**Kick-off: multi-wire saw for magnet blocks**

Makers of motor magnets still slice their sintered, unmagnetised NdFeB blocks a few cuts at a time. They have asked us for a large diamond multi-wire saw that turns a whole block into plates in one run. We plan 40 machines a year.

**Work**
- Blocks are 200 x 200 x 300 mm, and weigh up to 120 kg with whatever carries them.
- The first order is for plates 2.2 mm thick, at least 100 from a block, with a thickness spread within 0.05 mm. Other thicknesses must follow on the same machine.
- A block is cut through in 5 hours or less.
- Customers stock 0.25 mm diamond wire. They run it at 30 to 40 N and want up to 1,500 m/min.

**Site**
- Floor space is 1.9 x 3.3 m with doors shut. The ceiling is at 3.3 m, and the machine must open under it.
- It is moved in one piece by fork-lift, and weighs no more than 5.5 t with coolant.
- One person loads it from a lift trolley that reaches 1.25 m, with no more than 300 N of push or pull.
- The hall has 400 V three-phase at 63 A, air at 6 bar on G1/4, chilled water and a 100 mm mist-extraction hose. It is kept at 15 to 30 °C.
- Coolant is a 5% emulsion. Dry magnet swarf can ignite.
- Electrical equipment follows IEC 60204-1. Nobody may reach a running wire.

**Cost**
Aim for €130,000 to build, bought parts included.

**Means**
We have our own machining, grinding, sheet-metal, welding and assembly shops. Regular suppliers cover castings, forgings, mouldings, extrusions, printed parts, springs, heat treatment, coatings, drives and controls.

## Design

## What 120 wires pull

A 2.2 mm plate and a kerf of about 0.28 mm give a pitch of 2.5 mm. The 300 mm block then takes 120 wires and yields 119 plates. The cut is 200 mm deep plus 8 mm into a sacrificial strip. At 0.8 mm/min that takes 208 / 0.8 = 260 min.

If each wire turns 120° round a roller, it pulls 2 x 40 N x sin 60° = 69 N. All 120 pull 8.3 kN. This load, held to hundredths of a millimetre, shapes the head.

## Where block and web meet

| Choice | Taken | Alternative at the brief's limits | Why it loses |
|---|---|---|---|
| Rollers | Three of 220 mm, on a 520 mm triangle | Two of 220 mm | The upper wires run 219 mm above the lower ones. The block rises 208 mm past these, and 218 mm at the table's stop. |
| Roller support | Bearings at both ends | Overhung on an 80 mm shaft | 8.3 kN acts 262 mm outside the nose bearings. The shaft's bend between its bearings alone moves the web's free end 0.1 mm, so the wires there lose some tension. |
| Feed | Block rises through the lower span | Block is lowered on the web | With the web at this height, the carrier starts above 1.5 m, out of the trolley's reach. |
| Wire tension | Arm on a servo in torque mode | Dead weight | Two strands at 40 N need 8 kg, which must follow every reversal. |
| Hood stroke | 700 mm | 935 mm, to clear the top roller | The extraction spigot would rise to 3,225 mm and leave 75 mm for a 100 mm hose to bend. |

## Keeping the web in place

An iron wall, bolted and dowelled to the bed, carries the drive ends of the rollers. It also separates the wet room from the wire-drive motors. Two tubular beams hold a yoke in front, which carries the other ends. The block passes through its arch with more than 40 mm a side.

Each roller sits between two 1:2.5 cones, pulled together by a draw bar. The drive cartridge fixes its position along the axis. The tail bearings can float 1 mm each way, so the cones seat fully. A 10 K rise over the 108 mm from wall flange to nose bearings moves the web 0.013 mm, a quarter of the allowance. The drive housings therefore have water jackets.

For another plate thickness, the rollers are changed. A 149.8 mm pilot in the 150 mm roller bore holds a roller up while its tail cartridge is out.

## Feeding and reversing one long wire

The wire runs from one reel, round the rollers and on to the other reel. A bare 180 mm barrel at 3,000 rpm gives 1,696 m/min; the rollers then turn at about 2,460 rpm. The paying-out reel brakes into the DC link it shares with the other large drives, and a roof resistor takes what is left in a stop.

The tension arm on each side is 130 mm long. It needs 80 N x 0.13 m = 10.4 N m, from a servo rated at 14.3 N m. It is keyed straight to the shaft, so no gearbox friction reaches the wire. A load cell near the web checks the tension.

The cost aim settles the reel spindles. They are more lightly loaded than the rollers, but use the same bearings, servo, coupling and motor bell. Those parts are then common to all five driven spindles.

## Getting 120 kg in and keeping coolant in

The carrier plate enters at 1,106 mm, just over the rim, and is pushed down a 4.2° ramp to the table. With friction of 0.12 on the polyethylene runners, it stays where it is left; emulsion can bring that below the slope's 0.073, so the ramp needs a brake that acts downhill only. It must hold up to 1,177 N x 0.073 = 86 N; how it grips and lets go has to be worked out. Drawing it back up takes 1,177 N x (0.12 + 0.073) = 227 N.

The hood weighs 134 kg, or 1,315 N. Two 50 mm cylinders lift with 2,356 N at 6 bar. Spring-applied rod locks, good for 2,800 N, hold it if air fails, and two bolts slide under it when it is up.

Two slit bars lay coolant across the web where the wires enter the block. At 100 l/min, 7 kW warms the emulsion by 1 K. A magnetic separator drops the swarf into a 5.9 l bin, which must keep it wet until it is emptied. A block leaves 120 x 0.28 x 200 x 200 mm³ = 1.3 l of magnet, and about as much liquid clings to it. With 2.5 l of emulsion poured in first, the bin ends at 5.2 l. It is of stainless steel, as plastic would melt if swarf caught fire, and open on top, so that hydrogen from the wet swarf can leave.

## Materials and processes at 40 a year

| Pieces | Material | Process | What it asks of the shape |
|---|---|---|---|
| Bed, wall, yoke, beams, knee, reel stands | Iron GJL-300 | Cast from foam patterns, relieved, machined | Generous fillets; raised pads where faces are cut |
| Five motor bells | Iron GJL-300 | Sand cast, turned | Drafted windows; 200 a year repay a lasting pattern |
| Spindle shafts | 42CrMo4 | Turned, seal land hardened, ground | Undercuts beside the seal land and the journal |
| Spindle housings | C45 | Turned, bore and seat ground together | Seats reached in one holding |
| Roller cores and coats | C45; polyurethane | Turned; coat cast on and grooved | Coat cast oversize |
| Table, work plate, clamps | Stainless 304 | Milled | Flat faces |
| Hood, pan, tank | Stainless 304 | Laser cut, bent, welded | Mostly 2 mm sheet |
| Sheets of plinth, enclosure and cabinet | DC01 | Laser cut, bent, welded, powder coated | 2 mm sheet |
| Pulley hubs; tyres | 6061; polyurethane | Turned | Light, as they reach 6,750 rpm |

The bed is ribbed and open below, at roughly 1.2 t. A solid mineral casting of the same outline weighs 0.89 m³ x 2.4 = 2.1 t and uses up the mass allowance.

## Bought units and building order

We buy the servos and drives, bearings, ball screws, rails, cylinders, pump, filter, separator, cooler, safety devices and switchgear.

1. Level the bed, lower the plinth over it, and bolt and dowel the wall.
2. Fit the feed unit, pan, bellows, table and enclosure.
3. Push the bench-built drive cartridges in from behind. Add the beams, rollers, yoke and tail cartridges.
4. Fit lift cylinders, uprights, winders and reels, then the hood.
5. Add the cabinet, switchgear, doors, console and coolant unit. The side panels go on last.

## Check against the brief

| Target | Verdict |
|---|---|
| Block 200 x 200 x 300 mm | Met with straight wires: cut ends at 218.4 mm of table travel; the limit switch trips at 225 mm and the stop is at 228 mm. Straight wires part the plates at 210.4 mm, so 14.6 mm is left up to the switch for the wires' bow, which a cutting trial must measure; if it is more, the feed must dwell near the end |
| 100 plates of 2.2 mm | Met: 119, at 2.22 mm if the kerf is 0.28 mm |
| Spread within 0.05 mm | To be tested |
| Other thicknesses | Missed until rollers can be changed safely: thicker plates need other ones, and the top one must be changed under the raised hood; for thinner ones, the web's pull also grows with the number of wires. A roller weighs about 52 kg, so a cradle must bear it in and out; its path has to be worked out |
| 5 hours | To be tested: 4.3 hours at 0.8 mm/min |
| 30 to 40 N | Met in arm torque: 10.4 of 14.3 N m; how far the tension strays in a reversal is to be tested with the load cells |
| 1,500 m/min | Partly met: 1,696 on a bare barrel, but about 800 to 1,250 is barred for steady running. Can customers cut outside this band? If not, the head must be stiffened until its mode lies above the 50 Hz of a reel at 3,000 rpm. At the same weight that takes (50 / 26)² = 3.7 times the stiffness; a trial layout must show whether the wall has room for it |
| 1.9 x 3.3 m | Met: 1,715 x 2,995 mm, console and tank included |
| 3.3 m ceiling | Met: 2,990 mm with the hood up, 310 mm left for the hose |
| 5.5 t | To be weighed: the pieces add up to about 4.7 t with coolant |
| Moved in one piece | Missed: the coolant unit stands on its own skids and moves separately; the rest lifts on four fork pads. The bed must carry the unit on brackets; their strength and the balance on the forks have to be worked out |
| Trolley to 1.25 m | Met: 1,106 mm |
| 300 N by hand | To be tested: 227 N on the ramp; the first pull on the steel table asks more than 300 N if friction there passes 300 / 1,177 = 0.25, as it can between dry stainless faces. Sprung rollers in the table must then carry the plate. Missed on a wet ramp, where the carrier can slide off by itself: the downhill brake has to be worked out |
| Hall services | Met in steady running: at most 39 A of 63 A in a phase; the ramps' peaks have to be worked out. Air, water and extraction connections provided. For a hall at 30 °C, the cabinet's heat has yet to be set against the flow of its two filter fans |
| Wet swarf | To be tested: relies on rinsing and emptying the bin after each run, and on 2.5 l of emulsion in it before the next. A trial must show that no swarf heaps up above the liquid. Spent filter bags go under emulsion in a vented steel drum, which comes with the machine |
| IEC 60204-1, guarding | To be tested for cutting: hood and side doors lock until standstill. The wire is jogged only behind shut guards, under an enabling switch. Missed in threading: the wire must then be laid at standstill from a hand spool, as it cannot be pulled through turns already laid; winding its 270 m on that spool, and the reach round the top roller, have to be tried |
| €130,000 | Not costed: the parts list must be priced before release; foam patterns, common spindle parts and sheet covers serve it |

Of these weak spots, the first two stay open and I accept the others:
- The head's nodding mode is estimated at 26 Hz. Rollers and reels pass it in each ramp, so steady running between about 800 and 1,250 m/min is barred. This stands only if customers can cut outside the band. At 800 m/min a bare reel turns at 23.6 Hz, 9% under the estimate, so a tap test on a trial head must first fix the band's ends.
- The raised hood does not uncover the top roller. The wire must be laid round it by hand, from below the hood.
- A reel motor comes out only with its stand.
- The hood's rubber side wipers and roof seal just touch. They stop splash, not pressure.

The model below has no hand spool, roller cradle, ramp brake, tank brackets or drum for filter bags, and they hold up its release. So do the tap test and the customers' answer on the speed band, as a stiffer head means other castings.

design.py (build123d, millimetres) builds the pieces and their assembly, and ends with product, the parts list, where each made piece names the folder of its shop programs. Its other words: bodies: what moves as one, the first standing still; joins: how the copies of a body hold; joints: a tree, each at 0 in the pose drawn; stops: copies that meet at the end of a range; couples: gears, screws, belts and cables; springs: their two ends; cables: drawn only; order: each copy with the way it comes from, and how far; show: about six seconds of the product at work; yearly: how many are made in a year; spec: the ratings, loads, sizes and flows of such a product; drives: what moves each axis; tools: tool points with their payload; harnesses: wires and cables with their ends, holds and runs, cut to length; fills: oil, gas, sand, potting or vacuum in a vessel, not drawn; tolerances: datums, sizes and fits that matter, by piece. Part 1 of 10:

FILE: design.py
"""Diamond multi-wire saw for magnet blocks: three rollers, rising table, two winders, lifting hood."""

import math
from collections import defaultdict, namedtuple
from dataclasses import dataclass, field, replace
from itertools import pairwise

from build123d import *


# The datum lies on the floor, under the middle of the enclosure's front. Large single pieces keep it as their origin.
X, Y, Z = Vector(1, 0, 0), Vector(0, 1, 0), Vector(0, 0, 1)
SIDES = {"left": -1, "right": 1}
BOTH = (-1, 1)
SHEET, PLATE, GASKET = 2, 4, 2
CAST_R, RAISED = 10, 5  # fillets of the castings, and height of their machined pads
CORD, CORD_DEEP, CORD_WIDE = 3, 2.4, 4  # O-rings and their grooves: 20% squeeze

# Bed and plinth
BED_X, BED_FRONT, BED_BACK, BED_LOW, BED_TOP = 730, 20, 2490, 130, 378
BED_WALL, BED_RIB, BED_PAD = 20, 16, 8
BED_RIBS_X, BED_RIBS_Y = (-250, 250), (450, 850, 1335, 1745, 2135)
RIB_HOLE, RIB_HOLE_Z, FEED_WELL, REEL_WELL = 90, 240, 140, 280
PLUG_WAY_W, PLUG_WAY_REACH = 70, 155  # a notch in the feed motor's well passes its plugs and cables
MOUNT_D, MOUNT_SOLE, MOUNT_H, MOUNT_CAP = 130, 96, 56, 10  # the pad tapers from its steel cap to the floor
MOUNT_STUD, MOUNT_HEX, MOUNT_PITCH, FOOT_LOW, FOOT_TOP = 100, 14, 1.5, 100, 135  # hexagon and lock nut lie below the plinth's skirt
FORK_PADS, FORK_PAD_L, FORK_PAD_LOW, GULLY_X, GULLY_W = (900, 1850), 200, 110, 503, 18
MOUNTS = [(s * x, y) for x, y in ((640, 145), (600, 1130), (600, 2320)) for s in BOTH]
DRIP_DRAIN = (-190, 55)
PLINTH_X, PLINTH_FRONT, PLINTH_BACK, PLINTH_LOW, PLINTH_R, PLINTH_SEAM = 760, -35, 2520, 125, 50, 695
DECK_TOP, DECK_X, DECK_FRONT, DECK_BACK = BED_TOP + SHEET, 640, 90, 2420

# Lower enclosure and drain pan
BODY_X, RIM_TOP, TUB_R, RIM_GAP, SILL = 700, 1095, 40, 7, 3
COVER_W, COVER_H, COVER_Z = 510, 450, 632
PULL_Y, PULL_Z = 960, 962
ACCESS_W, ACCESS_H, ACCESS_Z, ACCESS_GAP = 780, 656, 722, 1  # the flush panels that the pulls lift out
COUPLERS, BULKHEAD_HOLE = [(135, 958), (240, 958)], 13.5  # y, z
HOSE_OUTLET, HOOK_Y, HOOK_Z, HOOK_OUT = (115, 768), 200, 818, 24
HOOK_H, HOOK_TAIL, HOOK_THREAD, HOOK_BEND = 80, 8, 14, 9
COIL_R, COIL_PITCH, COIL_TURNS = 25, 12, 20
PAN_X, PAN_FRONT, PAN_TOP, PAN_HIGH, PAN_LOW, PAN_KNEE = 658, 25, 1055, 960, 900, 800
PAN_LEG_X, PAN_LEG_Y, PAN_BAR_H, PAN_BAR_T = 185, 180, 30, 8
WAY_X, WAY_FRONT, WAY_GAP, WAY_FOOT, WAY_ARCH, RUNNER_T, RUNNER_H, RUNNER_W = 165, 80, 5, 140, 25, 8, 20, 50  # the loading way
WAY_SLOPE, WAY_STEP = 4.2, 43  # from above the rim down to the table; less than the runners' angle of friction when dry, but not always when wet
DRAIN_X, DRAIN_Y, DRAIN_Z, DRAIN_D, DRAIN_BEND, DRAIN_REACH = -220, 930, 720, 60.3, 120, 190
SUMP_D, SUMP_DEEP = 139.7, 50  # the head that the drain needs stands in it, below the pan's floor
SUMP_LOW = PAN_LOW - SUMP_DEEP - SHEET
COLLAR_D, COLLAR_H = 224, 25

# Cutting head. Roller and cartridge sizes run along the axis from the roller's middle.
WALL_X, WALL_FRONT, WALL_BACK, WALL_TOP, WALL_SKIN = 490, 1270, 1400, 2200, 25
WALL_FOOT, WALL_TOE, WET_LOW, WALL_WAY, GAUGE_X = 45, 70, 1000, 90, 65
BUTTRESS_X, BUTTRESS_T, BUTTRESS_TOE, BUTTRESS_TOP, BUTTRESS_HEAD, TOE_X = 370, 30, 860, 885, 150, (285, 470)
DOWEL_D, DOWEL_L, DOWEL_SUNK, DOWELS = 16, 60, 22, [(s * 300, WALL_BACK + 40, BED_TOP) for s in BOTH]
YOKE_FRONT, YOKE_BACK, ARCH_X, ARCH_TOP, SLING_Z = 680, 780, 110, 1545, 1635
ROLLER_SPAN, ROLLER_LOW, ROLLER_Y = 520, 1415, 1030
ROLLER_HIGH = ROLLER_LOW + ROLLER_SPAN * math.sin(math.radians(60))
ROLLERS = {"left roller": (-ROLLER_SPAN / 2, ROLLER_LOW), "right roller": (ROLLER_SPAN / 2, ROLLER_LOW), "top roller": (0, ROLLER_HIGH)}
ROLLER_D, CORE_D, CORE_BORE, ROLLER_END, CONE_D, CONE_TAPER = 220, 208, 150, 200, 160, 0.4
WIRE_D, PITCH, TURNS, GROOVE, KERF = 0.25, 2.5, 120, 0.6, 0.28
WEB, WIRE_R = TURNS * PITCH, ROLLER_D / 2 - GROOVE + WIRE_D
WEB_HIGH = ROLLER_HIGH + WIRE_R
COAT_END, ROLLER_PIN, ROLLER_PIN_Z, ROLLER_PIN_R = ROLLER_END - 15, 10, 190, (59, 84)
SEAT_D, SEAT_PCD, CAP_PCD, NOSE_TIP, HOUSING_TIP, HOUSING_NOSE = 190, 226, 166, 178, 203, 216
PILOT_D, PILOT_TIP = CORE_BORE - 0.2, 156  # a roller hangs on it until its tail is fitted
BELL_GAP = 1  # under the motor bell's flange, so that its spigot clamps the outer rings at their least widths
FLINGER_D, FLINGER, LABYRINTH, GUTTER, SEAL_BORE, SEAL_OD, SEAL_B = 176, (202, 214), 0.4, 211, 90, 110, 12
PURGE_D, PURGE_R, PURGE_ANGLE = 5, 76, 135
JACKET_D, JACKET, JACKET_SEALS, WATER_D, WATER_ANGLES = 174, (262, 332), (252, 354), 6, {"low": 285, "high": 105}
BEARING_BORE, BEARING_OD, BEARING_B = 80, 125, 22  # 7016
JOURNAL_D, SPIGOT_D, CARTRIDGE_D = BEARING_BORE + 0.01, BEARING_OD - 0.04, SEAT_D - 0.03  # k5 in the bearings; g6 in their bores
DRIVE_BEARINGS, DRIVE_FLANGE, DRIVE_END, BELL_END = (240, 262, 398), WALL_BACK - ROLLER_Y, 430, 630
TAIL_BEARINGS, TAIL_FLANGE, TAIL_END, CAP_END = (240, 262, 334), ROLLER_Y - YOKE_FRONT, 392, 445
FLANGE, DRIVE_FLANGE_D, TAIL_FLANGE_D, TAIL_COVER, TAIL_COVER_D, CAP_D, CAP_THREAD, FINE_PITCH = 25, 260, 280, 15, 210, 98, 80, 2
BELL_D, BELL_BORE, BELL_FLANGE, BELL_PLATE, BELL_WINDOW = 136, 108, 230, 18, (56, 488, 588)
BAR_D, BAR_STUD, BAR_STUD_L, BAR_THREAD_L, BAR_KEY, BAR_HOLE, BAR_NUT_H = 24, 20, 36, 56, 12, 25, 32
BEAM_X, BEAM_Z, BEAM_D, BEAM_BORE, BEAM_FLANGE, BEAM_FLAT, BEAM_SPIGOT, BEAM_RECESS = 340, 1760, 130, 96, 220, 70, 130, 8
SPRAY_X, SPRAY_Z, SPRAY_D, SPRAY_L, MANIFOLD_T = 130, 1340, 26.9, 380, 36
MANIFOLD_H, CHANNEL_W, CHANNEL_DEEP, SPRAY_PORT, MANIFOLD_SEAL_R = 80, 26, 22, 22, 19
SLIT_W, SLIT_SAW, SLIT_DEEP, SPRAY_AIM = 0.6, 50, 3, 40  # the curtain meets the web where that enters the work
LAMP_Z = 2120
WIPE_W, WIPE_L, WIPE_NOSE, WIPE_NOSE_L, WIPE_BORE, WIPE_PORT = 30, 36, 16, 15, 4, (0, 15, -24)  # an air wipe where the wire leaves the wet room
BREAK_RODS_X, BREAK_ROD_Z, BREAK_ROD_D, BREAK_ROD_L, BREAK_ROD_THREAD, INSULATOR_H = (185, 225), 1296, 8, 385, 22, 30  # wire-break contacts, 5 under the web

# Feed
WORK, STRIP, WORK_PLATE, TABLE_LOW, TABLE_TOP = 200, 20, 25, 1010, 1050
STRIP_CUT, FEED_TRIP = 8, 225  # the slices part at 210.4 of feed, and the cut ends in the strip at 218.4; then come switch and stop
FEED_RANGE, FEED_RATIO, LEAD = (-30, 228), 20, 5
CUT_END = ROLLER_LOW - WIRE_R - (TABLE_TOP + WORK_PLATE + STRIP - STRIP_CUT)
STOP_X, STOP_LOW, STOP_NOSE, STOP_T, STOP_REACH = 60, 805, 10, 44, 70
FEED_RAIL_X, FEED_RAIL_Y, FEED_RAIL_Z, FEED_CARRIAGES = 140, WALL_FRONT - 6, 638, (470, 610)
KNEE_X, KNEE_LOW, KNEE_TOP, KNEE_T, RAM_D, RAM_BORE, RAM_LOW, RAM_TOP, NUT_SEAT = 180, 420, 660, 26, 200, 164, 450, 1000, 660
FEED_SHOULDER, FEED_GEAR_Z, FEED_BASE_TOP, PEDESTAL_D, PEDESTAL_PILOT, PEDESTAL_BORE, PEDESTAL_WINDOW = 590, 411, 427, 142, 140, 104, (44, 435, 513, 12)
RAM_MOUTH, RAM_WEB, NUT_PAD, RAIL_SHOULDER, BELLOWS_T, CUFF, TABLE_SEAT, TABLE_REBATE = 110, 30, 96, 4, 5, 12, 172, 4
TABLE_X, TABLE_Y, TABLE_PILOT, TABLE_STOP, TABLE_SEAL, WORK_PLATE_X, WORK_PLATE_Y, LEDGE_W, LEDGE_H = 150, 195, 5, 6, 120, 120, 185, 14, 13
PLATE_CORNER, PLATE_EDGE, LEDGE_RAMP, LEDGE_DROP = 6, 2, 24, 4  # the work plate's lead-ins
GRIP_PITCH, GRIP_W, GRIP_OUT, GRIP_Z = 94, 16, 40, 14  # its handle
CLAMP_SPRING_D, CLAMP_SPRING_WIRE, CLAMP_SPRING_COILS, CLAMP_SPRING_FREE, CLAMP_SPRING_L = 9, 1, 9, 34, 20
LIMIT_X, LIMIT_Y, LIMIT_Z = KNEE_X + 9, 1210, (405, KNEE_TOP + FEED_TRIP)

# Winders
REEL_X, REEL_Y, REEL_Z, REEL_SEAT, REEL_WIDTH, REEL_FLANGE, REEL_D, BARREL_D, PACK_D = 420, 1940, 1130, 160, 250, 15, 230, 180, 190
REEL_L = REEL_WIDTH + 2 * REEL_FLANGE
REEL_BORE, STAND_D, STAND_BORE, STAND_FOOT, STAND_NECK = 140, 320, 288, 180, 70
REEL_MID, WIRE_X = REEL_Z - REEL_SEAT + REEL_L / 2, REEL_X + PACK_D / 2
PULLEY_R, PULLEY_PLANE, POST_H, WINDER_T = 40, 15, 70, 16
WINDER_X, WINDER_LOW, WINDER_TOP = WIRE_X - PULLEY_PLANE - POST_H, 851, 1990
TRAVERSE_Y, TRAVERSE_RAILS, TRAVERSE_SHOULDER, SLIDE_L, SLIDE_HALF, SLIDE_TOP, SLIDE_PULLEY = 1690, 45, 945, 90, 64, 48, 20
TRAVERSE_TRIP, TRAVERSE = REEL_WIDTH / 2 + 4, REEL_WIDTH / 2 + 10  # past the reel's flange come the switch, then the buffer
BUFFER_D, BUFFER_H, END_STOP_L, END_STOP_W, END_STOP_H, END_STOP_Y = 20, 12, 50, 30, 50, 50
SHIELD_FRONT, SHIELD_BACK, SHIELD_LOW, SHIELD_TOP, CARRIER_L, CARRIER_LEG, CARRIER_T, CARRIER_STEP = 56, 71, 853, 1385, 44, 10, 15, 60
TRAVERSE_Z = REEL_MID + PULLEY_R - SLIDE_PULLEY
ARM_Y, ARM_Z, ARM_L, ARM_SWING = 1950, 1870, 130, 25
DANCER_Z = ARM_Z - ARM_L
IDLERS = [(TRAVERSE_Y, DANCER_Z - 2 * PULLEY_R), (TRAVERSE_Y + PULLEY_R, DANCER_Z + 2 * PULLEY_R), (TRAVERSE_Y - PULLEY_R, WEB_HIGH - PULLEY_R)]
ARM_STOPS = [(ARM_Y + s * 69, ARM_Z - 78) for s in BOTH]
ARM_BUFFER_D, ARM_BUFFER_BORE, ARM_BUFFER_L, STOP_PIN_COLLAR = 32, 13.5, 20, 15  # a sleeve on a steel pin catches the arm when the wire breaks
PIN_GRIP = 0.02  # a hole for a driven pin is reamed so much under it
TRAVERSE_SWITCHES = {"low": TRAVERSE_Z - SLIDE_L / 2 - TRAVERSE_TRIP, "high": TRAVERSE_Z + SLIDE_L / 2 + 10 + TRAVERSE_TRIP}  # they see the slide's belly and the nut's flange
SWITCH_PROUD, SWITCH_TAIL = 3.5, 6
SENSOR_X, SENSOR_Y = WIRE_X - PULLEY_R - BEAM_X, WEB / 2  # on the tie beam's flat
SENSOR_TOP, CELL_Z = WEB_HIGH - PULLEY_PLANE - BEAM_Z - BEAM_FLAT, 85
CELL_L, CELL_W, CELL_H, CELL_END, CELL_ROWS, SENSOR_HEAD = 130, 30, 22, 12, 15, 30
CELL_Y = SENSOR_Y - SENSOR_HEAD / 2 - CELL_H

# Hood and its lift
HOOD_X, HOOD_FRONT, HOOD_BACK, HOOD_LOW, HOOD_TOP, HOOD_R = 630, 60, 1395, 1065, 2240, 85
WINDOW_W, WINDOW_H, WINDOW_Z, WINDOW_RIM, PANE = 540, 360, 1427, 30, 6
WINDOW_BACKING = 4  # a tapped frame spreads the screws' force on the pane
HATCH_W, HATCH_H, HATCH_Y, HATCH_Z, HATCH_LAP = 610, 325, 950, 1493, 30
HANDLE_L, HANDLE_POSTS, HANDLE_D, HANDLE_OUT, HANDLE_Z = 550, 500, 34, 50, 1200
UPRIGHT_IN, UPRIGHT_OUT, UPRIGHT_T, UPRIGHT_LOW, UPRIGHT_TOP, UPRIGHT_RIB = 425, 655, 10, 386, 2515, 70
HEAD_BEAM_X, HEAD_BEAM_TOP, HEAD_BEAM, BEACON, BEACON_HOLE = 605, 2535, (75, 50, 6), (570, 1440), 22.5
HOOD_LIFT, HOOD_RAIL_X, HOOD_RAIL_Z, HOOD_CARRIAGES = 700, 585, 1780, (1150, 1700)
HOOD_POST_T, HOOD_POST_LOW, HOOD_POST_IN = 6, 1075, 530
LIFT_LOCK = 67  # a rod lock on each cylinder's head: springs set it, air frees it
LIFT_X, LIFT_Y, LIFT_FOOT, LIFT_BODY, LIFT_ROD, LUG_T = 575, 1315, 12, HOOD_LIFT + 106, 37 + LIFT_LOCK, 12  # ISO 15552, bore 50
LIFT_SIDE, LIFT_BARREL, LIFT_PORT = 65, 62, 16.5
LIFT_PORTS = {"lower": ((0, LIFT_SIDE / 2, -LIFT_PORT), Y), "raise": ((0, -LIFT_SIDE / 2, LIFT_PORT - LIFT_BODY), -Y)}  # the lower cap is turned, so that its throttle faces the access panel
LIFT_TOP = BED_TOP + LIFT_FOOT + LIFT_BODY
LUG_Z = LIFT_TOP + LIFT_ROD + 8
CATCH_X, CATCH_D, CATCH_STROKE, COMPACT_PITCH = 541, 16, 25, 32.5
CATCH_Z = HOOD_POST_LOW + HOOD_LIFT - CATCH_D / 2 - 1
SWITCH_X, SWITCH_TOP = 619, 1050
SKIRT_LOW, SKIRT_BACK, SKIRT_LAP = 1040, 1240, 5
EDGE_GAP, EDGE_W, EDGE_H, EDGE_BACK, EDGE_LEAD = 5, 18, 6, 1378, (HOOD_X + 15, 1335, RIM_TOP - 8)  # the safety edge on the rim
MIST_AT, MIST_D, MIST_H = (-400, 450), 101.6, 50  # for the hose of a mist collector, which stands apart

# Cabinet, doors and console
CABINET_BACK, CABINET_TOP, REAR_X = 2480, 2215, 660
PARTITION_Y, SHELF_Z = 2150, 820
SIDE_DOOR_Y, SIDE_DOOR_Z, SIDE_DOOR = 2115, 1275, (400, 1650)  # hinge line, middle, opening
REAR_DOOR_X, REAR_DOOR_Z, REAR_DOOR = 560, 1490, (535, 1260)
DOOR_GAP, DOOR_DEPTH, DOOR_SWING, HINGE_OUT, HINGE_END, LOCK_IN, FAN_CUT, FAN_D, FAN_AT = 3, 18, 95, 7, 150, 32, 224, 205, 465  # the swing to IEC 60204-1
PANEL_X, PANEL_W, PANEL_H, PANEL_T, PANEL_BOSS = 292, 500, 1200, 3, 20
DIN_RAILS, DIN_X, DIN_L, DIN_H = (410, 140, -140, -390), 28, 420, 7.5
JAMB_LIP, JAMB_SEAL, DOOR_SEAL_T, HINGE_L, HINGE_HOLES, HINGE_PITCH, FLAT_W, FLAT_T, CAM_T = 14, 4, 6, 64, 21, 40, 25, 6, 3
JAMB_BACK = DOOR_DEPTH + JAMB_SEAL + SHEET
LINER_HINGE, LINER_LOCK, LINER_END = 45, 60, 70  # from the doorway's edges to a side door's liner
ISOLATOR, SERVICE_PLATE, SERVICE_T = (2320, 1700), (2295, 860), 10  # y, z on the left wall
CONSOLE_IN, CONSOLE_OUT, CONSOLE_FRONT, CONSOLE_BACK, CONSOLE_LOW, CONSOLE_TOP = 714, 840, 1650, 2170, 1282, 1888
CONSOLE_BAND, CONSOLE_SLOPE, CONSOLE_SWING, PIVOT = (1412, 1805), 22, 101, (714, 1636)
SCREEN, SCREEN_CUT, STOP_BUTTON, STOP_COLLAR = (1910, 1660), (300, 220), (1790, 1470), 1  # y, z
BUTTONS, BUTTON_NAMES = [(y, 1370) for y in (1790, 1870, 1950, 2030)], ["start", "halt", "raise", "lower"]
KNUCKLE_D, KNUCKLE_WALL, KNUCKLE_BORE, KNUCKLE_DEEP, BACKING_T = 20, 4, 12.1, 48, 6
RATING_AT, RATING_T = (1560, 978), 1
TRUNK_Y, TRUNK_W, TRUNK_H, TRUNK_LOW, TRUNK_TOP = 2410, 60, 38, 495, 1275

# Coolant unit
TANK_X, TANK_FRONT, TANK_BACK, TANK_LOW, TANK_TOP, TANK_LIP, LID_T = 758, 2540, 2920, 125, 455, 30, 4
LID_TOP, TANK_SEAM = TANK_TOP + LID_T, TANK_LOW + 40
PUMP, RISER_X, RISER_LOW, FILTER, COOLER = (600, 2660), 758, 590, (690, 2780), (125, 2780)
FILTER_D, FILTER_NECK, FILTER_LOW, FILTER_BELLY, FILTER_TOP, FILTER_INLET, FILTER_OUTLET = 168, 100, 850, 1030, 1290, 1130, 780
FILTER_POST_W, FILTER_POST_DEEP, FILTER_POST_WALL, FILTER_POST_Z, KEY_HOLE = 100, 40, 3, (TANK_LOW + 5, 1090), 18
SEPARATOR_Y, SEPARATOR_INLET, SUPPLY_Z = 2750, 160, 720
HOSE_BORE, HOSE_D, G1, G1_1_4, G1_4, G1_8 = 25, 33, 33.25, 41.91, 13.16, 9.73
PIPE_PITCH = {G1: 2.309, G1_1_4: 2.309, G1_4: 1.337, G1_8: 0.907}  # ISO 228
DRAIN_HOSE_D, TANK_DRAIN, SOCKET_D, SOCKET_L, FLOAT_AT = 68, (2730, 152), 42, 22, (380, 2640)
TANK_HATCHES, TANK_HATCH_D, BAFFLE_NOTCH = [(-687, 2730), (410, 2790)], 125, (50, 20)  # one hatch for each half

# What holds the wiring and the tubes
TIE_W, TIE_T, TIE_FOOT = 16, 8, 36  # flat bar, and from a leg to its foot's end
TIE_BARS = {"Long tie bar": (1200, 30), "Short tie bar": (600, 30), "Upright tie bar": (720, 30), "Lid tie bar": (600, 30), "Pan tie bar": (320, 30), "Tie bridge": (100, 30), "Drive tie bar": (160, 195),
            "Cable mast": (1400, 100), "Cable bow": (240, 650)}  # length, height
MAST_X, BOW_Z, SHELF_BAR_Y, ROOF_BAR_Y, UPRIGHT_BAR_X, LID_BAR_Y = 134, 780, 2330, 1480, 555, 2585
DUCT_W, DUCT_H, RISER_W, RISER_DUCT_X, FINGER, FINGER_GAP = 40, 80, 60, -80, 20, 8
CONTROL_DUCTS, DRIVE_DUCTS, DRIVE_DROP = (540, 280, 0, -280), (540, 140, -280), 70  # over the panels' middle; a drive hangs so far under its duct
GLAND_BORE, GLAND_PITCH = {12: 4.2, 16: 6.2, 20: 11.5, 25: 17, 32: 19, 40: 25, 50: 31}, 1.5  # EN 62444
ENTRY_CUT, ENTRY_PITCH, ENTRY_BORES = (38, 14), 12, (7.2, 6.6, 5.4)
WATER_X = 85
WATER_UNIONS = {name: (WATER_X + s * 20, CABINET_BACK, BOW_Z) for name, s in (("supply", 1), ("return", -1))}  # for the chiller, which stands apart
BED_WAY, BED_WAY_D, BED_EARTH, SWITCH_WAY_Z, CONSOLE_WAY = (150, 2050), 80, (150, 1980), 700, ((1668, 1735), (1540, 1800))
DOOR_SENSOR_Y, DOOR_SENSOR_DROP, STUD_FLANGE, TAG_T = 1770, 42, 2, 1

# Catalogue sizes of the drive units
Servo = namedtuple("Servo", "square circle hole spigot spigot_h flange shaft reach key tap length encoder")
SPINDLE_RPM = 3000  # 1,700 m/min of wire on a reel's bare barrel; the rollers keep step at 2,460 rpm
SPINDLE_SERVO = Servo(180, 200, 13.5, 114.3, 3.2, 18, 35, 79, 10, 12, 210, 90)
FEED_SERVO = Servo(80, 90, 6.6, 70, 3, 8, 19, 35, 6, 6, 150, 76)
TENSION_SERVO = Servo(130, 145, 9, 110, 5, 12, 22, 55, 6, 6, 225, 90)
TRAVERSE_SERVO = Servo(60, 70, 5.5, 50, 3, 7.5, 14, 30, 5, 5, 136, 56)
FEED_GEAR_L, GEAR_SPIGOT, GEAR_SHAFT = 127, 80, 22
Rail = namedtuple("Rail", "length width height waist pitch screw hole head sink top gap block_w body flange block_l steel along across tap deep oiler")
FEED_RAIL = Rail(500, 28, 26, 20.5, 80, 8, 9, 14, 12, 42, 6, 60, 60, 8.5, 97.4, 70, 40, 40, 8, 10, 14)
HOOD_RAIL = Rail(1360, 23, 22, 16.6, 60, 6, 7, 11, 9, 40, 5.5, 48, 48, 10, 84, 58, 35, 35, 6, 8, 12)
TRAVERSE_RAIL = Rail(380, 15, 15, 11, 60, 4, 4.5, 7.5, 5.3, 28, 4.3, 34, 34, 7, 61.4, 39.4, 26, 26, 4, 5, 9)
BallScrew = namedtuple("BallScrew", "d thread nut_d nut_l flange_d flange flats circle hole journal journal_l lock_l lock_pitch end end_l tail tail_l")
FEED_SCREW = BallScrew(32, 370, 50, 52, 80, 12, 62, 65, 9, 25, 75, 14, 1.5, 20, 30, 0, 0)
TRAVERSE_SCREW = BallScrew(16, 410, 28, 50, 48, 10, 40, 38, 5.5, 12, 44, 10, 1, 10, 15, 10, 11)
Coupling = namedtuple("Coupling", "outside length hub plain_bore keyed_bore key screw screw_l")
COUPLINGS = {"Spindle": Coupling(81, 95, 36, 35, 35, 10, 10, 30), "Feed": Coupling(66, 83, 31, 20, 22, 6, 8, 25), "Traverse": Coupling(40, 44, 14, 10, 14, 5, 4, 12)}
NUT_HOLES = (0, 45, 135, 180, 225, 315)
Elbow = namedtuple("Elbow", "thread tube mouths")
ELBOWS = {"Purge elbow": Elbow(6, 6, 1), "Twin purge elbow": Elbow(6, 6, 2), "Triple purge elbow": Elbow(6, 6, 3), "Oil elbow": Elbow(6, 4, 1), "Catch elbow": Elbow(G1_8, 6, 1), "Water elbow": Elbow(G1_8, 8, 1),
          "Air elbow": Elbow(G1_4, 8, 1), "Throttle elbow": Elbow(G1_4, 8, 1), "Release elbow": Elbow(G1_8, 4, 1)}
KNEE_BACK, HOOD_POST_Y = FEED_RAIL_Y - FEED_RAIL.top, WALL_BACK - HOOD_RAIL.top

# Metric fasteners: pitch, clearance hole, cap head, key, nut across flats, nut height
Metric = namedtuple("Metric", "pitch clear head key flats nut")
METRIC = {4: Metric(0.7, 4.5, 7, 3, 7, 3.2), 5: Metric(0.8, 5.5, 8.5, 4, 8, 4.7), 6: Metric(1, 6.6, 10, 5, 10, 5.2),
          8: Metric(1.25, 9, 13, 6, 13, 6.8), 10: Metric(1.5, 11, 16, 8, 16, 8.4), 12: Metric(1.75, 13.5, 18, 10, 18, 10.8),
          16: Metric(2, 17.5, 24, 14, 24, 14.8), 20: Metric(2.5, 22, 30, 17, 30, 18), 24: Metric(3, 26, 36, 19, 36, 21.5)}
BUTTON_HEADS = {4: (7.6, 2.5), 5: (9.5, 3), 6: (10.5, 4), 8: (14, 5)}  # head, key
CLINCH = {5: (6.4, 8.7, 2), 6: (8.7, 11, 4)}  # shank, body, height


# ---------------------------------------------------------------- Features, used inside a BuildPart
ADD, CUT = Mode.ADD, Mode.SUBTRACT
Bevel = namedtuple("Bevel", "size")  # in place of a corner's radius
BREAK, CHAMFER, LEAD_IN = Bevel(0.5), Bevel(1), Bevel(1.5)


def at_x(x):
    """Sketch plane (y, z), facing +x."""
    return Plane.YZ.offset(x)


def at_y(y):
    """Sketch plane (x, z), facing -y."""
    return Plane.XZ.offset(-y)


def at_z(z):
    """Sketch plane (x, y), facing +z."""
    return Plane.XY.offset(z)


def frame(origin, z_dir=Z, x_dir=None):
    return Location(Plane(Vector(origin), x_dir=x_dir, z_dir=z_dir))


def point(place, at):
    return (place * Pos(Vector(at))).position


def heading(place, way):
    return point(place, way) - place.position


def about(middle, half):
    return middle - half, middle + half


def polar(radius, angle, centre=(0, 0)):
    return centre[0] + radius * math.cos(math.radians(angle)), centre[1] + radius * math.sin(math.radians(angle))


def circle_of(count, diameter, z, start=0):
    return [(*polar(diameter / 2, start + 360 * k / count), z) for k in range(count)]


def rect(us, vs, radius=0):
    return [(us[0], vs[0], radius), (us[1], vs[0], radius), (us[1], vs[1], radius), (us[0], vs[1], radius)]


def symmetric(half):
    """Corners of the right half, followed by their mirror images."""
    return [*half, *[(-u, *rest) for u, *rest in reversed(half)]]


def block(xs, ys, zs, mode=ADD):
    with Locations([tuple(sum(span) / 2 for span in (xs, ys, zs))]):
        Box(*(abs(b - a) for a, b in (xs, ys, zs)), mode=mode)


def bosses(starts, way, diameter, length, mode=ADD):
    with Locations([frame(start, way) for start in starts]):
        Cylinder(diameter / 2, length, align=(Align.CENTER, Align.CENTER, Align.MIN), mode=mode)


def holes(starts, way, diameter, depth):
    bosses(starts, way, diameter, depth, CUT)


def outline(corners):
    """A face through corners (u, v) or (u, v, radius)."""
    with BuildSketch() as sketch:
        Polygon(*[tuple(corner[:2]) for corner in corners], align=None)
        for u, v, edge in [corner for corner in corners if any(corner[2:])]:
            vertex = sketch.vertices().sort_by_distance((u, v, 0))[0]
            if isinstance(edge, Bevel):
                chamfer(vertex, edge.size)
            else:
                fillet(vertex, edge)
    return sketch.sketch


def slab(plane, corners, thickness, mode=ADD):
    extrude(plane * outline(corners), thickness, dir=plane.z_dir, mode=mode)


def cast_lump(plane, corners, thickness, radius=CAST_R):
    """A lump or pocket of a casting, rounded at its far face."""
    with BuildPart(mode=Mode.PRIVATE) as lump:
        slab(plane, corners, thickness)
        fillet(lump.faces().sort_by(Axis(plane.origin, plane.z_dir))[-1].edges(), radius)
    return lump.part


def oval(plane, centres, width, depth, mode=ADD, island=0):
    """A slot along the plane's x, or the groove round an island."""
    with BuildSketch(plane) as sketch:
        SlotCenterToCenter(centres, width)
        if island:
            SlotCenterToCenter(centres, island, mode=CUT)
    extrude(sketch.sketch, depth, dir=plane.z_dir, mode=mode)


def groove(diameter, root, zs):
    """Corners of a groove in a turned profile."""
    return [(diameter, zs[0]), (root, zs[0]), (root, zs[1]), (diameter, zs[1])]


def turned(*profile, mode=ADD, place=Pos()):
    """A body of revolution about z through (diameter, z) or (diameter, z, radius)."""
    section = Plane.XZ * outline([(diameter / 2, *rest) for diameter, *rest in profile])
    revolve(place * section, Axis.Z.located(place), mode=mode)


def ring(outside, inside, zs, mode=ADD):
    turned((inside, zs[0]), (outside, zs[0]), (outside, zs[1]), (inside, zs[1]), mode=mode)


def hexagon(flats, zs, mode=ADD):
    slab(at_z(zs[0]), [polar(flats / math.sqrt(3), 60 * k) for k in range(6)], zs[1] - zs[0], mode)


def folded(plane, path, width, thickness=SHEET):
    """Bent sheet that lies to the left of path. A corner's third number is its inside radius, else one thickness."""
    points = [Vector(*corner[:2]) for corner in path]
    ways = [(b - a).normalized() for a, b in zip(points, points[1:])]
    near, far = [], []
    for corner, at, before, after in zip(path, points, [ways[0], *ways], [*ways, ways[-1]]):
        turn, inside = before.cross(after).Z, corner[2] if len(corner) > 2 else thickness
        radii = (0, 0) if abs(turn) < 1e-6 else (inside + thickness, inside) if turn > 0 else (inside, inside + thickness)
        behind = at + Z.cross(before + after) * (thickness / (1 + before.dot(after)))
        near.append((at.X, at.Y, radii[0]))
        far.append((behind.X, behind.Y, radii[1]))
    slab(plane, near + far[::-1], width)


def route(corners, radius):
    """Straight runs with a bend at each corner; one radius for all, or one for each."""
    corners = [Vector(corner) for corner in corners]
    radii, edges, start = radius if isinstance(radius, list) else [radius] * len(corners), [], corners[0]
    for before, at, after, bend in zip(corners, corners[1:], corners[2:], radii):
        coming, going = (at - before).normalized(), (after - at).normalized()
        setback = bend * math.tan(math.radians(coming.get_angle(going)) / 2)
        edges += [Edge.make_line(start, at - coming * setback), Edge.make_tangent_arc(at - coming * setback, coming, at + going * setback)]
        start = at + going * setback
    return Wire([*edges, Edge.make_line(start, corners[-1])])


def piped(path, outside, bore=0):
    with BuildSketch(Plane(path @ 0, z_dir=path % 0)) as section:
        Circle(outside / 2)
        if bore:
            Circle(bore / 2, mode=CUT)
    sweep(section.sketch, path, clean=False)


@dataclass(frozen=True)
class Drilling:
    """Like holes: tapped if they have a pitch; head is a counterbore's diameter and depth."""
    starts: list
    way: Vector
    size: float
    depth: float
    through: bool = False
    pitch: float = 0
    reamed: bool = False
    head: tuple = ()

    @property
    def core(self):
        return round(self.size - self.pitch, 1)

    @property
    def core_depth(self):
        return self.depth if self.through else self.depth + 3 * self.pitch


def tapping(starts, way, size, depth, through=False):
    return Drilling(starts, way, size, depth, through, PIPE_PITCH.get(size) or METRIC[size].pitch)


def drilled(*drillings):
    """Threads stand at their major diameter."""
    for drilling in drillings:
        steps = [drilling.head] * bool(drilling.head) + [(drilling.size, drilling.depth)] + [(drilling.core, drilling.core_depth)] * (drilling.core_depth > drilling.depth)
        with BuildPart(mode=Mode.PRIVATE) as hole:
            turned((0, 0), *[(diameter, z) for (_, top), (diameter, depth) in pairwise([(0, 0), *steps]) for z in (top, depth)], (0, steps[-1][1]))
        with Locations([frame(start, drilling.way) for start in drilling.starts]):
            add(hole.part, mode=CUT)


@dataclass(frozen=True)
class Bolts:
    """A pattern of screws. seats: where the heads bear; way: where the shanks point; grip: from there to the thread."""
    size: int
    length: float
    grip: float
    way: Vector
    seats: list
    head: str = "Socket"

    def moved(self, *places):
        return replace(self, way=heading(places[0], self.way), seats=[point(place, seat) for place in places for seat in self.seats])

    def along(self, distance):
        return [Vector(seat) + self.way * distance for seat in self.seats]

    def clear(self, counterbore=0):
        holes(self.seats, self.way, METRIC[self.size].clear, self.grip)
        if counterbore:
            holes(self.seats, -self.way, METRIC[self.size].head + 2, counterbore)

    def clearances(self, sunk=0):
        return Drilling(self.along(-sunk), self.way, METRIC[self.size].clear, sunk + self.grip, True, head=(METRIC[self.size].head + 2, sunk) if sunk else ())

    def threads(self, through=0):
        depth = through or math.ceil(self.length - self.grip + 1.5 * METRIC[self.size].pitch)
        return tapping(self.along(self.grip), self.way, self.size, depth, bool(through))

    def tap(self, through=0):
        drilled(self.threads(through))

    def clinch(self):
        holes(self.along(self.grip), -self.way, CLINCH[self.size][0], SHEET)


# ---------------------------------------------------------------- Where the modules sit
def drive_frame(x, z):
    return frame((x, ROLLER_Y, z), Y, -X)


def tail_frame(x, z):
    return frame((x, ROLLER_Y, z), -Y, X)


def reel_frame(side):
    return frame((side * REEL_X, REEL_Y, REEL_Z), -Z, X)


def beam_frame(side):
    return frame((side * BEAM_X, WALL_FRONT, BEAM_Z), -Y, X)


def sensor_frame(side):
    return frame((side * BEAM_X, ROLLER_Y + PULLEY_R, BEAM_Z + BEAM_FLAT), Z, X * side)


def on_winder(side, y, z, height=0):
    """On a winder plate's outer face: z points outward and x up."""
    return frame((side * (WINDER_X + height), y, z), X * side, Z)


def traverse_frame(side, z=0):
    """On the traverse screw's axis, above its shoulder: z points up and y outward."""
    return frame((side * (WINDER_X + 25), TRAVERSE_Y, TRAVERSE_SHOULDER + z), Z, Y * -side)


def end_stops(side):
    """The traverse's lower and upper stop: x points at the slide."""
    reach = TRAVERSE + SLIDE_L / 2 + BUFFER_H + END_STOP_L / 2
    return [on_winder(side, TRAVERSE_Y + END_STOP_Y, TRAVERSE_Z + k * reach) * Rot(0, 0, 90 + 90 * k) for k in BOTH]


def carrier_seat(side):
    """On the slide: y points to the machine's front."""
    return Pos(SLIDE_PULLEY, 0) * Rot(0, 0, 90 - 90 * side)


def upright_frame(side):
    return frame((0, 0 if side > 0 else 2 * WALL_BACK + UPRIGHT_T, 0), Z, X * side)


def panel_frame(side):
    return frame((side * PANEL_X, PARTITION_Y + SHEET + PANEL_BOSS + PANEL_T, REAR_DOOR_Z), Y, -X)


def on_side(side, y, z, x=BODY_X):
    """On a side wall: z points outward and y up."""
    return frame((side * x, y, z), X * side, Y * side)


FEED_AXIS = Pos(0, ROLLER_Y, 0)
FEED_RAILS = [frame((s * FEED_RAIL_X, FEED_RAIL_Y, FEED_RAIL_Z), -Y, Z) for s in BOTH]
FEED_BLOCKS = [rail * Pos(z - FEED_RAIL_Z, 0) * Rot(0, 0, 180 * k) for rail in FEED_RAILS for k, z in enumerate(FEED_CARRIAGES)]  # their oil reservoirs face each other
HOOD_RAILS = {s: frame((s * HOOD_RAIL_X, WALL_BACK, HOOD_RAIL_Z), -Y, Z) for s in BOTH}
HOOD_BLOCKS = {s: [HOOD_RAILS[s] * Pos(z - HOOD_RAIL_Z, 0) for z in HOOD_CARRIAGES] for s in BOTH}
WINDOW_FRAME, COVER_FRAME = frame((0, HOOD_FRONT, WINDOW_Z), -Y, X), frame((0, 0, COVER_Z), -Y, X)
LAMP_FRAME = frame((0, WALL_FRONT, LAMP_Z), -Y, X)
BREAK_RODS = {(name, k): frame((s * x, WALL_FRONT, BREAK_ROD_Z), -Y, Z) for name, s in SIDES.items() for k, x in enumerate(BREAK_RODS_X, 1)}
# A door's frame lies on its hinge line: x runs across the opening and z outward.
DOORS = {**{f"{name} door": (frame((s * BODY_X, SIDE_DOOR_Y, SIDE_DOOR_Z), X * s, -Y), SIDE_DOOR) for name, s in SIDES.items()},
         **{f"rear {name} door": (frame((s * REAR_DOOR_X, CABINET_BACK, REAR_DOOR_Z), Y, X * -s), REAR_DOOR) for name, s in SIDES.items()}}
CONTROL_PANEL, DRIVE_PANEL = map(panel_frame, BOTH)
# Servo drives: width, height, depth, holes across and along
SERVO_DRIVES, DRIVE_LUG = {"Large drive": (135, 290, 230, 118, 275.6), "Medium drive": (70, 168, 180, 58, 156), "Small drive": (40, 168, 170, 0, 156)}, 15
DRIVE_ROWS = [[("top roller", "Large drive", 160), ("left roller", "Large drive", 0), ("right roller", "Large drive", -160)],
              [("feed", "Medium drive", 120), ("left reel", "Large drive", 0), ("right reel", "Large drive", -160)],
              [("left traverse", "Small drive", 20), ("right traverse", "Small drive", -40), ("left arm", "Medium drive", -130), ("right arm", "Medium drive", -210)]]
AXIS_DRIVES = {axis: (name, Pos(x, duct - DRIVE_DROP + DRIVE_LUG - SERVO_DRIVES[name][1] / 2)) for duct, row in zip(DRIVE_DUCTS, DRIVE_ROWS) for axis, name, x in row}
RESISTOR_AT, RESISTOR_L, RESISTOR_W, RESISTOR_H, RESISTOR_TUBES = Pos(-220, 2290, CABINET_TOP), 400, 224, 120, 52  # on the roof, in the open air
CHOPPER_AT, CHOPPERS = 190, DRIVE_ROWS[0][:2]  # each of these drives switches one half of the resistor
PENDANT, PENDANT_W, PENDANT_H, PENDANT_T = on_side(-1, 1520, 1500), 80, 200, 50
PANEL_Y = DRIVE_PANEL.position.Y
Duct = namedtuple("Duct", "length width place")
DUCTS = {**{f"Control duct {letter}": Duct(DIN_L, DUCT_W, CONTROL_PANEL * Pos(DIN_X, y)) for letter, y in zip("ABCD", CONTROL_DUCTS)},
         **{f"Drive duct {letter}": Duct(460, DUCT_W, DRIVE_PANEL * Pos(-8, y)) for letter, y in zip("ABC", DRIVE_DUCTS)},
         "Riser duct": Duct(CONTROL_DUCTS[0] - CONTROL_DUCTS[-1] + DUCT_W, RISER_W, frame((RISER_DUCT_X, PANEL_Y, REAR_DOOR_Z + (CONTROL_DUCTS[0] + CONTROL_DUCTS[-1]) / 2), Y, Z))}
# Glands: thread, where the hexagon bears, and the way the cap points
Gland = namedtuple("Gland", "size at out")
PARTITION_GLANDS = {name: Gland(size, (x, PARTITION_Y, z), -Y) for name, size, x, z in (("roller", 40, 0, 1560), ("reel", 40, 0, 1150), ("winder", 40, 34, 865), ("signal", 50, -34, 865),
                                                                                        ("left lead", 16, -110, 860), ("right lead", 16, -80, 860), ("inner air", 50, -85, BOW_Z), ("water", 25, WATER_X, BOW_Z))}
MAINS_GLAND = Gland(40, (60 - BODY_X, ISOLATOR[0], CABINET_TOP), Z)
ROOF_GLANDS = {"beacon": Gland(16, (*BEACON, CABINET_TOP), Z), "resistor switch": Gland(16, (30, 2070, CABINET_TOP), Z),
               **{f"{axis} chopper": Gland(20, (PANEL_X - x, PANEL_Y + CHOPPER_AT, CABINET_TOP), Z) for axis, _, x in CHOPPERS}}
SIDE_GLANDS = {"left": {"outer air": Gland(50, (-BODY_X, 2443, BOW_Z), -X), "service": Gland(20, (-BODY_X, 2443, 860), -X), "pendant": Gland(16, (-BODY_X, 1640, 1750), -X)},
               "right": {"console": Gland(25, (BODY_X - SHEET, 1690, 1770), -X)}}
WET_GLANDS = {name: Gland(16, (x, WALL_FRONT, z), -Y) for name, x, z in (("left cell", -270, 1915), ("right cell", 270, 1915), ("lamp", 390, 2080), ("purge", 0, 1590),
                                                                             *[(f"{name} break", s * sum(BREAK_RODS_X) / 2, 1130) for name, s in SIDES.items()])}
DRY_GLANDS = {"oil": Gland(12, (275, WALL_FRONT, 750), -Y), "limit": Gland(20, (330, WALL_FRONT, 700), -Y)}
UPRIGHT_GLANDS = {"lift": Gland(32, (520, WALL_BACK + UPRIGHT_T, BOW_Z), Y), "wipe": Gland(16, (WIRE_X, WALL_BACK + UPRIGHT_T, WEB_HIGH + 30), Y)}
ENTRY_PLATES = [frame((BODY_X - SHEET, TRUNK_Y + TRUNK_W / 2, 900), -X, Y), frame((BODY_X + 17, TRUNK_Y + TRUNK_W / 2, TRUNK_LOW), -Z, Y)]
EARTH_STUDS = {"shelf": frame((-160, 2215, SHELF_Z + SHEET)), "partition": frame((50, PARTITION_Y, 500), -Y, X),
               **{f"rear {name} door": frame((s * 460, CABINET_BACK - SHEET, 1250), -Y, X) for name, s in SIDES.items()}}
DOOR_TABS = {name: on_side(s, DOOR_SENSOR_Y, SIDE_DOOR_Z + SIDE_DOOR[1] / 2 - DOOR_SENSOR_DROP, BODY_X - JAMB_BACK) for name, s in SIDES.items()}


def gland_holes(glands):
    for size, at, out in glands.values():
        holes([at], -out, size, SHEET)


def gland_thread(gland, thickness):
    return Drilling([gland.at], -gland.out, gland.size, thickness, True, GLAND_PITCH)


def entry_cut(place):
    slab(Plane(place).offset(-SHEET), rect(*[about(0, size / 2) for size in ENTRY_CUT], 3), SHEET, CUT)


# ---------------------------------------------------------------- Screw patterns; those of a pair are the right side's
def rail_bolts(rail, length):
    count = int((rail.length - 2 * rail.hole) // rail.pitch) + 1
    seat = rail.height - rail.sink
    return Bolts(rail.screw, length, seat, -Z, [((k - (count - 1) / 2) * rail.pitch, 0, seat) for k in range(count)])


def carriage_bolts(rail, length, grip):
    return Bolts(rail.tap, length, grip, -Z, [(i * rail.along / 2, j * rail.across / 2, rail.top + grip) for i in BOTH for j in BOTH])


def servo_bolts(servo, size, length):
    return Bolts(size, length, servo.flange, Z, circle_of(4, servo.circle, -servo.flange, 45))


def nut_bolts(screw, size, length):
    return Bolts(size, length, screw.flange, Z, [(*polar(screw.circle / 2, angle), -screw.flange) for angle in NUT_HOLES])


def coupling_bolts(coupling):
    y, z = -(coupling.keyed_bore + coupling.outside) / 4, 0.35 * coupling.hub
    return Bolts(coupling.screw, coupling.screw_l, coupling.screw + 0.5, -X, [(coupling.screw, y, z), (coupling.screw, y, coupling.length - z)])


def paired(bolts):
    """A right-hand pattern with its left-hand twin."""
    return replace(bolts, seats=[(s * x, y, z) for s in BOTH for x, y, z in bolts.seats])


DECK_BOLTS = paired(Bolts(8, 16, SHEET, -Z, [(716, 1950, DECK_TOP), (400, 78, DECK_TOP), (400, 2445, DECK_TOP)], "Button"))
TUB_BOLTS = paired(Bolts(8, 20, SILL + SHEET, -Z, [(x, y, DECK_TOP + SILL) for x, y in ((140, 42), (672, 330), (672, 800), (672, 1290))]))
CABINET_BOLTS = Bolts(8, 20, SILL + SHEET, -Z, [(664, y, DECK_TOP + SILL) for y in (1560, 1800, 2060, 2400)])
COVER_BOLTS = Bolts(5, 12, 2 * SHEET + GASKET, -Z, [(i * x, j * y, SHEET + GASKET) for x, y in ((194, 212), (243, 127)) for i in BOTH for j in BOTH], "Button")
ACCESS_BOLTS = paired(Bolts(5, 8, SHEET, -Z, [(ACCESS_W / 2 - 13, s * (ACCESS_H / 2 - 80), 0) for s in BOTH], "Button"))
PAN_LEG_BOLTS = Bolts(8, 20, PLATE, -Z, [(s * 22, PAN_LEG_Y - 40, BED_TOP + PLATE) for s in BOTH])
PAN_GRIP = PAN_BAR_T + SHEET + GASKET
PAN_BOLTS = paired(Bolts(6, 25, PAN_GRIP, Y, [(x, WALL_FRONT - PAN_GRIP, PAN_TOP - 25) for x in (90, 270, 450)]))
RAMP = Pos(0, ROLLER_Y - TABLE_Y + WAY_GAP, TABLE_TOP) * Rot(-WAY_SLOPE, 0, 0)  # the runners' plane, where it meets the table
WAY_START, WAY_END = WAY_FRONT - RAMP.position.Y, -2 * WAY_GAP
RUNNER_L, RUNNERS = WAY_END - WAY_START, [RAMP * frame((s * (WORK_PLATE_X + 1), (WAY_START + WAY_END) / 2, -RUNNER_T), Z, X * s) for s in BOTH]

RUNNER_BOLTS = Bolts(5, 25, RUNNER_H, -Z, [(RUNNER_W / 4, k * (RUNNER_L / 2 - 40), RUNNER_H) for k in (-1, 0, 1)])
WING_BOLTS = Bolts(6, 12, SHEET, Y, [(WALL_X - 17, WALL_FRONT - SHEET, z) for z in (1100, 1450, 1800, 2150)], "Button")
WALL_BOLTS = paired(Bolts(20, 75, WALL_FOOT, -Z, [(x, y, BED_TOP + WALL_FOOT) for x, y in ((310, BUTTRESS_TOE + 30), (430, BUTTRESS_TOE + 30), (430, 1230), (110, 1440), (370, 1440))]))
DRIVE_BOLTS = Bolts(12, 45, FLANGE, -Z, circle_of(6, SEAT_PCD, DRIVE_FLANGE + FLANGE))
TAIL_PCD = 246
TAIL_BOLTS = Bolts(12, 30, 12, -Z, circle_of(6, TAIL_PCD, TAIL_FLANGE + 12))
BELL_BOLTS = Bolts(8, 30, BELL_PLATE, -Z, circle_of(6, CAP_PCD, DRIVE_END + BELL_PLATE))
TAIL_COVER_BOLTS = Bolts(8, 20, 6, -Z, circle_of(6, CAP_PCD, TAIL_FLANGE + FLANGE + 6, 30))
SPINDLE_SERVO_BOLTS, SMALL_SERVO_BOLTS = servo_bolts(SPINDLE_SERVO, 12, 35), servo_bolts(FEED_SERVO, 6, 16)
TRAVERSE_SERVO_BOLTS, TENSION_SERVO_BOLTS = servo_bolts(TRAVERSE_SERVO, 5, 16), servo_bolts(TENSION_SERVO, 8, 25)
GEAR_BOLTS = Bolts(6, 20, 8, Z, circle_of(4, 100, -8, 45))
BEAM_L = WALL_FRONT - YOKE_BACK
BEAM_WALL_BOLTS = Bolts(16, 50, FLANGE, -Z, circle_of(6, 186, FLANGE))
BEAM_YOKE_BOLTS = Bolts(16, 50, FLANGE, Z, circle_of(6, 186, BEAM_L - FLANGE))
MANIFOLD_BOLTS = paired(Bolts(8, 50, MANIFOLD_T, Y, [(90, WALL_FRONT - MANIFOLD_T, SPRAY_Z + s * 30) for s in BOTH]))
LAMP_BOLTS = Bolts(5, 12, 2, -Z, [(i * 210, j * 31, 2) for i in BOTH for j in BOTH], "Button")
FEED_RAIL_BOLTS = rail_bolts(FEED_RAIL, 30).moved(*FEED_RAILS)
KNEE_BOLTS = carriage_bolts(FEED_RAIL, 35, KNEE_T).moved(*FEED_BLOCKS)
FEED_NUT_BOLTS = nut_bolts(FEED_SCREW, 8, 25).moved(FEED_AXIS * Pos(0, 0, NUT_SEAT))
FEED_SUPPORT_BOLTS = Bolts(8, 40, 27, Z, circle_of(4, 80, FEED_SHOULDER - 59, 45))
PEDESTAL_BOLTS = Bolts(6, 30, FEED_BASE_TOP - FEED_GEAR_Z, Z, circle_of(4, 120, FEED_GEAR_Z))
FEED_BASE_BOLTS = Bolts(10, 35, 20, -Z, circle_of(4, 200, BED_TOP + 20, 45))
FEED_STOP_BOLTS = paired(Bolts(16, 50, 26, Y, [(32, WALL_FRONT - 26, STOP_LOW + 25)]))
LIMIT_BOLTS = Bolts(6, 12, 3, Y, [(LIMIT_X + 25, WALL_FRONT - 3, z) for z in (480, 800)], "Button")
TABLE_BOLTS = Bolts(10, 50, 35, -Z, circle_of(6, 150, RAM_TOP + 35)).moved(FEED_AXIS)
CLAMP_BOLTS = Bolts(12, 30, LEDGE_H, -Z, [(134, s * 100, TABLE_TOP + LEDGE_H) for s in BOTH])
GRIP_BOLTS = paired(Bolts(6, 20, 8, Y, [(GRIP_PITCH / 2, -WORK_PLATE_Y - 8, GRIP_Z)]))
STAND_BOLTS = Bolts(16, 50, FLANGE, Z, [(i * 155, j * 155, REEL_Z - BED_TOP - FLANGE) for i in BOTH for j in BOTH])
UPRIGHT_BACK = WALL_BACK + UPRIGHT_T
UPRIGHT_BOLTS = Bolts(12, 30, UPRIGHT_T, -Y, [(WALL_X - 20, UPRIGHT_BACK, z) for z in (470, 780, 2020, 2150)])
WINDER_BOLTS = Bolts(12, 45, UPRIGHT_T + WINDER_T, -Y, [(WALL_X - 20, UPRIGHT_BACK + WINDER_T, z) for z in (940, 1260, 1580, 1900)])
TRAVERSE_RAIL_BOLTS = rail_bolts(TRAVERSE_RAIL, 20).moved(*[Pos(0, s * TRAVERSE_RAILS) for s in BOTH])
SLIDE_BOLTS = carriage_bolts(TRAVERSE_RAIL, 20, 15.5).moved(*[Pos(0, s * TRAVERSE_RAILS) for s in BOTH])
SLIDE_NUT, SLIDE_FLANK = frame((SLIDE_L / 2, 0, 25), -X, -Y), (TRAVERSE_RAIL.top + SLIDE_TOP) / 2
SLIDE_NUT_BOLTS = nut_bolts(TRAVERSE_SCREW, 5, 20).moved(SLIDE_NUT)
CARRIER_BOLTS = paired(Bolts(5, 20, CARRIER_LEG, -Y, [(16, SLIDE_HALF + CARRIER_LEG, SLIDE_FLANK)]))
END_STOP_BOLTS = paired(Bolts(8, 30, WINDER_T, Z, [(14, 0, -WINDER_T)]))
SHIELD_BOLT = Bolts(5, 8, SHEET, -Z, [(0, 0, END_STOP_H + SHEET)], "Button")
FIXED_SUPPORT_BOLTS = Bolts(6, 45, 35, -Y, [(i * 23, 10, -14.5 + j * 6.5) for i in BOTH for j in BOTH])
FREE_SUPPORT_BOLTS = Bolts(6, 45, 35, -Y, [(s * 23, 10, 0) for s in BOTH])
FREE_SUPPORT_Z, BRACKET_Z = TRAVERSE_SCREW.thread + 4, WINDER_LOW - 12 - TRAVERSE_SHOULDER
BRACKET_BOLTS = Bolts(6, 25, 12, Z, [(s * 42, -25 - WINDER_T / 2, 0) for s in BOTH])
SENSOR_POST_BOLTS = Bolts(8, 25, 15, -Z, [(0, CELL_Y - y, 15) for y in (35, 65)])
CELL_POST_BOLTS = Bolts(6, 30, 20, Y, [(0, CELL_Y - 20, CELL_Z + s * CELL_ROWS / 2) for s in BOTH])
CELL_HEAD_BOLTS = Bolts(6, 45, SENSOR_HEAD, -Y, [(CELL_L - 2 * CELL_END, SENSOR_Y + SENSOR_HEAD / 2, CELL_Z + s * CELL_ROWS / 2) for s in BOTH])
AXLE_WASHER = (15, 1.6)  # captive on its screw, ISO 10644
AXLE_SHORT = 0.5  # the axle ends so far inside its bearing
AXLE_BOLT = Bolts(5, 12, AXLE_WASHER[1] + AXLE_SHORT, -Z, [(0, 0, PULLEY_PLANE + 7 + AXLE_WASHER[1])], "Button")
HOOD_RAIL_BOLTS = Bolts(6, 20, UPRIGHT_T, Z, [(x, 0, -UPRIGHT_T) for x, _, _ in rail_bolts(HOOD_RAIL, 0).seats[::2]])  # a guard's light load needs every second hole only
HOOD_POST_BOLTS = carriage_bolts(HOOD_RAIL, 12, HOOD_POST_T)
HEAD_BEAM_BOLTS = Bolts(8, 16, 6, Y, [(x, WALL_BACK - 6, UPRIGHT_TOP - 15) for x in (450, 540)], "Button")
HEADER_BOLTS = Bolts(6, 12, SHEET, Y, [(445, WALL_BACK - SHEET, z) for z in (2240, 2440)], "Button")
LIFT_FOOT_BOLTS = Bolts(8, 25, LIFT_FOOT, -Z, [(s * 48, 0, LIFT_FOOT) for s in BOTH])
LIFT_CAP_BOLTS = Bolts(8, 16, 6, Z, [(i * 23.25, j * 23.25, LIFT_FOOT - 6) for i in BOTH for j in BOTH], "Button")
CATCH_BOLTS = Bolts(6, 45, 26 + UPRIGHT_T, Y, [(CATCH_X, WALL_BACK - 26, CATCH_Z + s * COMPACT_PITCH / math.sqrt(2)) for s in BOTH])
SWITCH_BOLTS = Bolts(5, 50, 42, Y, [(SWITCH_X + s * 15, WALL_BACK - 42, SWITCH_TOP - down) for s in BOTH for down in (45, 175)])
TONGUE_Z = HOOD_POST_LOW + 13
TONGUE_BOLTS = Bolts(4, 12, 3, -Y, [(SWITCH_X, WALL_BACK - 19.5, z) for z in about(TONGUE_Z, 6)])
WINDOW_BOLTS = Bolts(5, 16, 2 * SHEET + GASKET + PANE, -Z, [*[(x, s * 195, SHEET) for x in (-285, -95, 95, 285) for s in BOTH], *[(s * 285, 0, SHEET) for s in BOTH]], "Button")
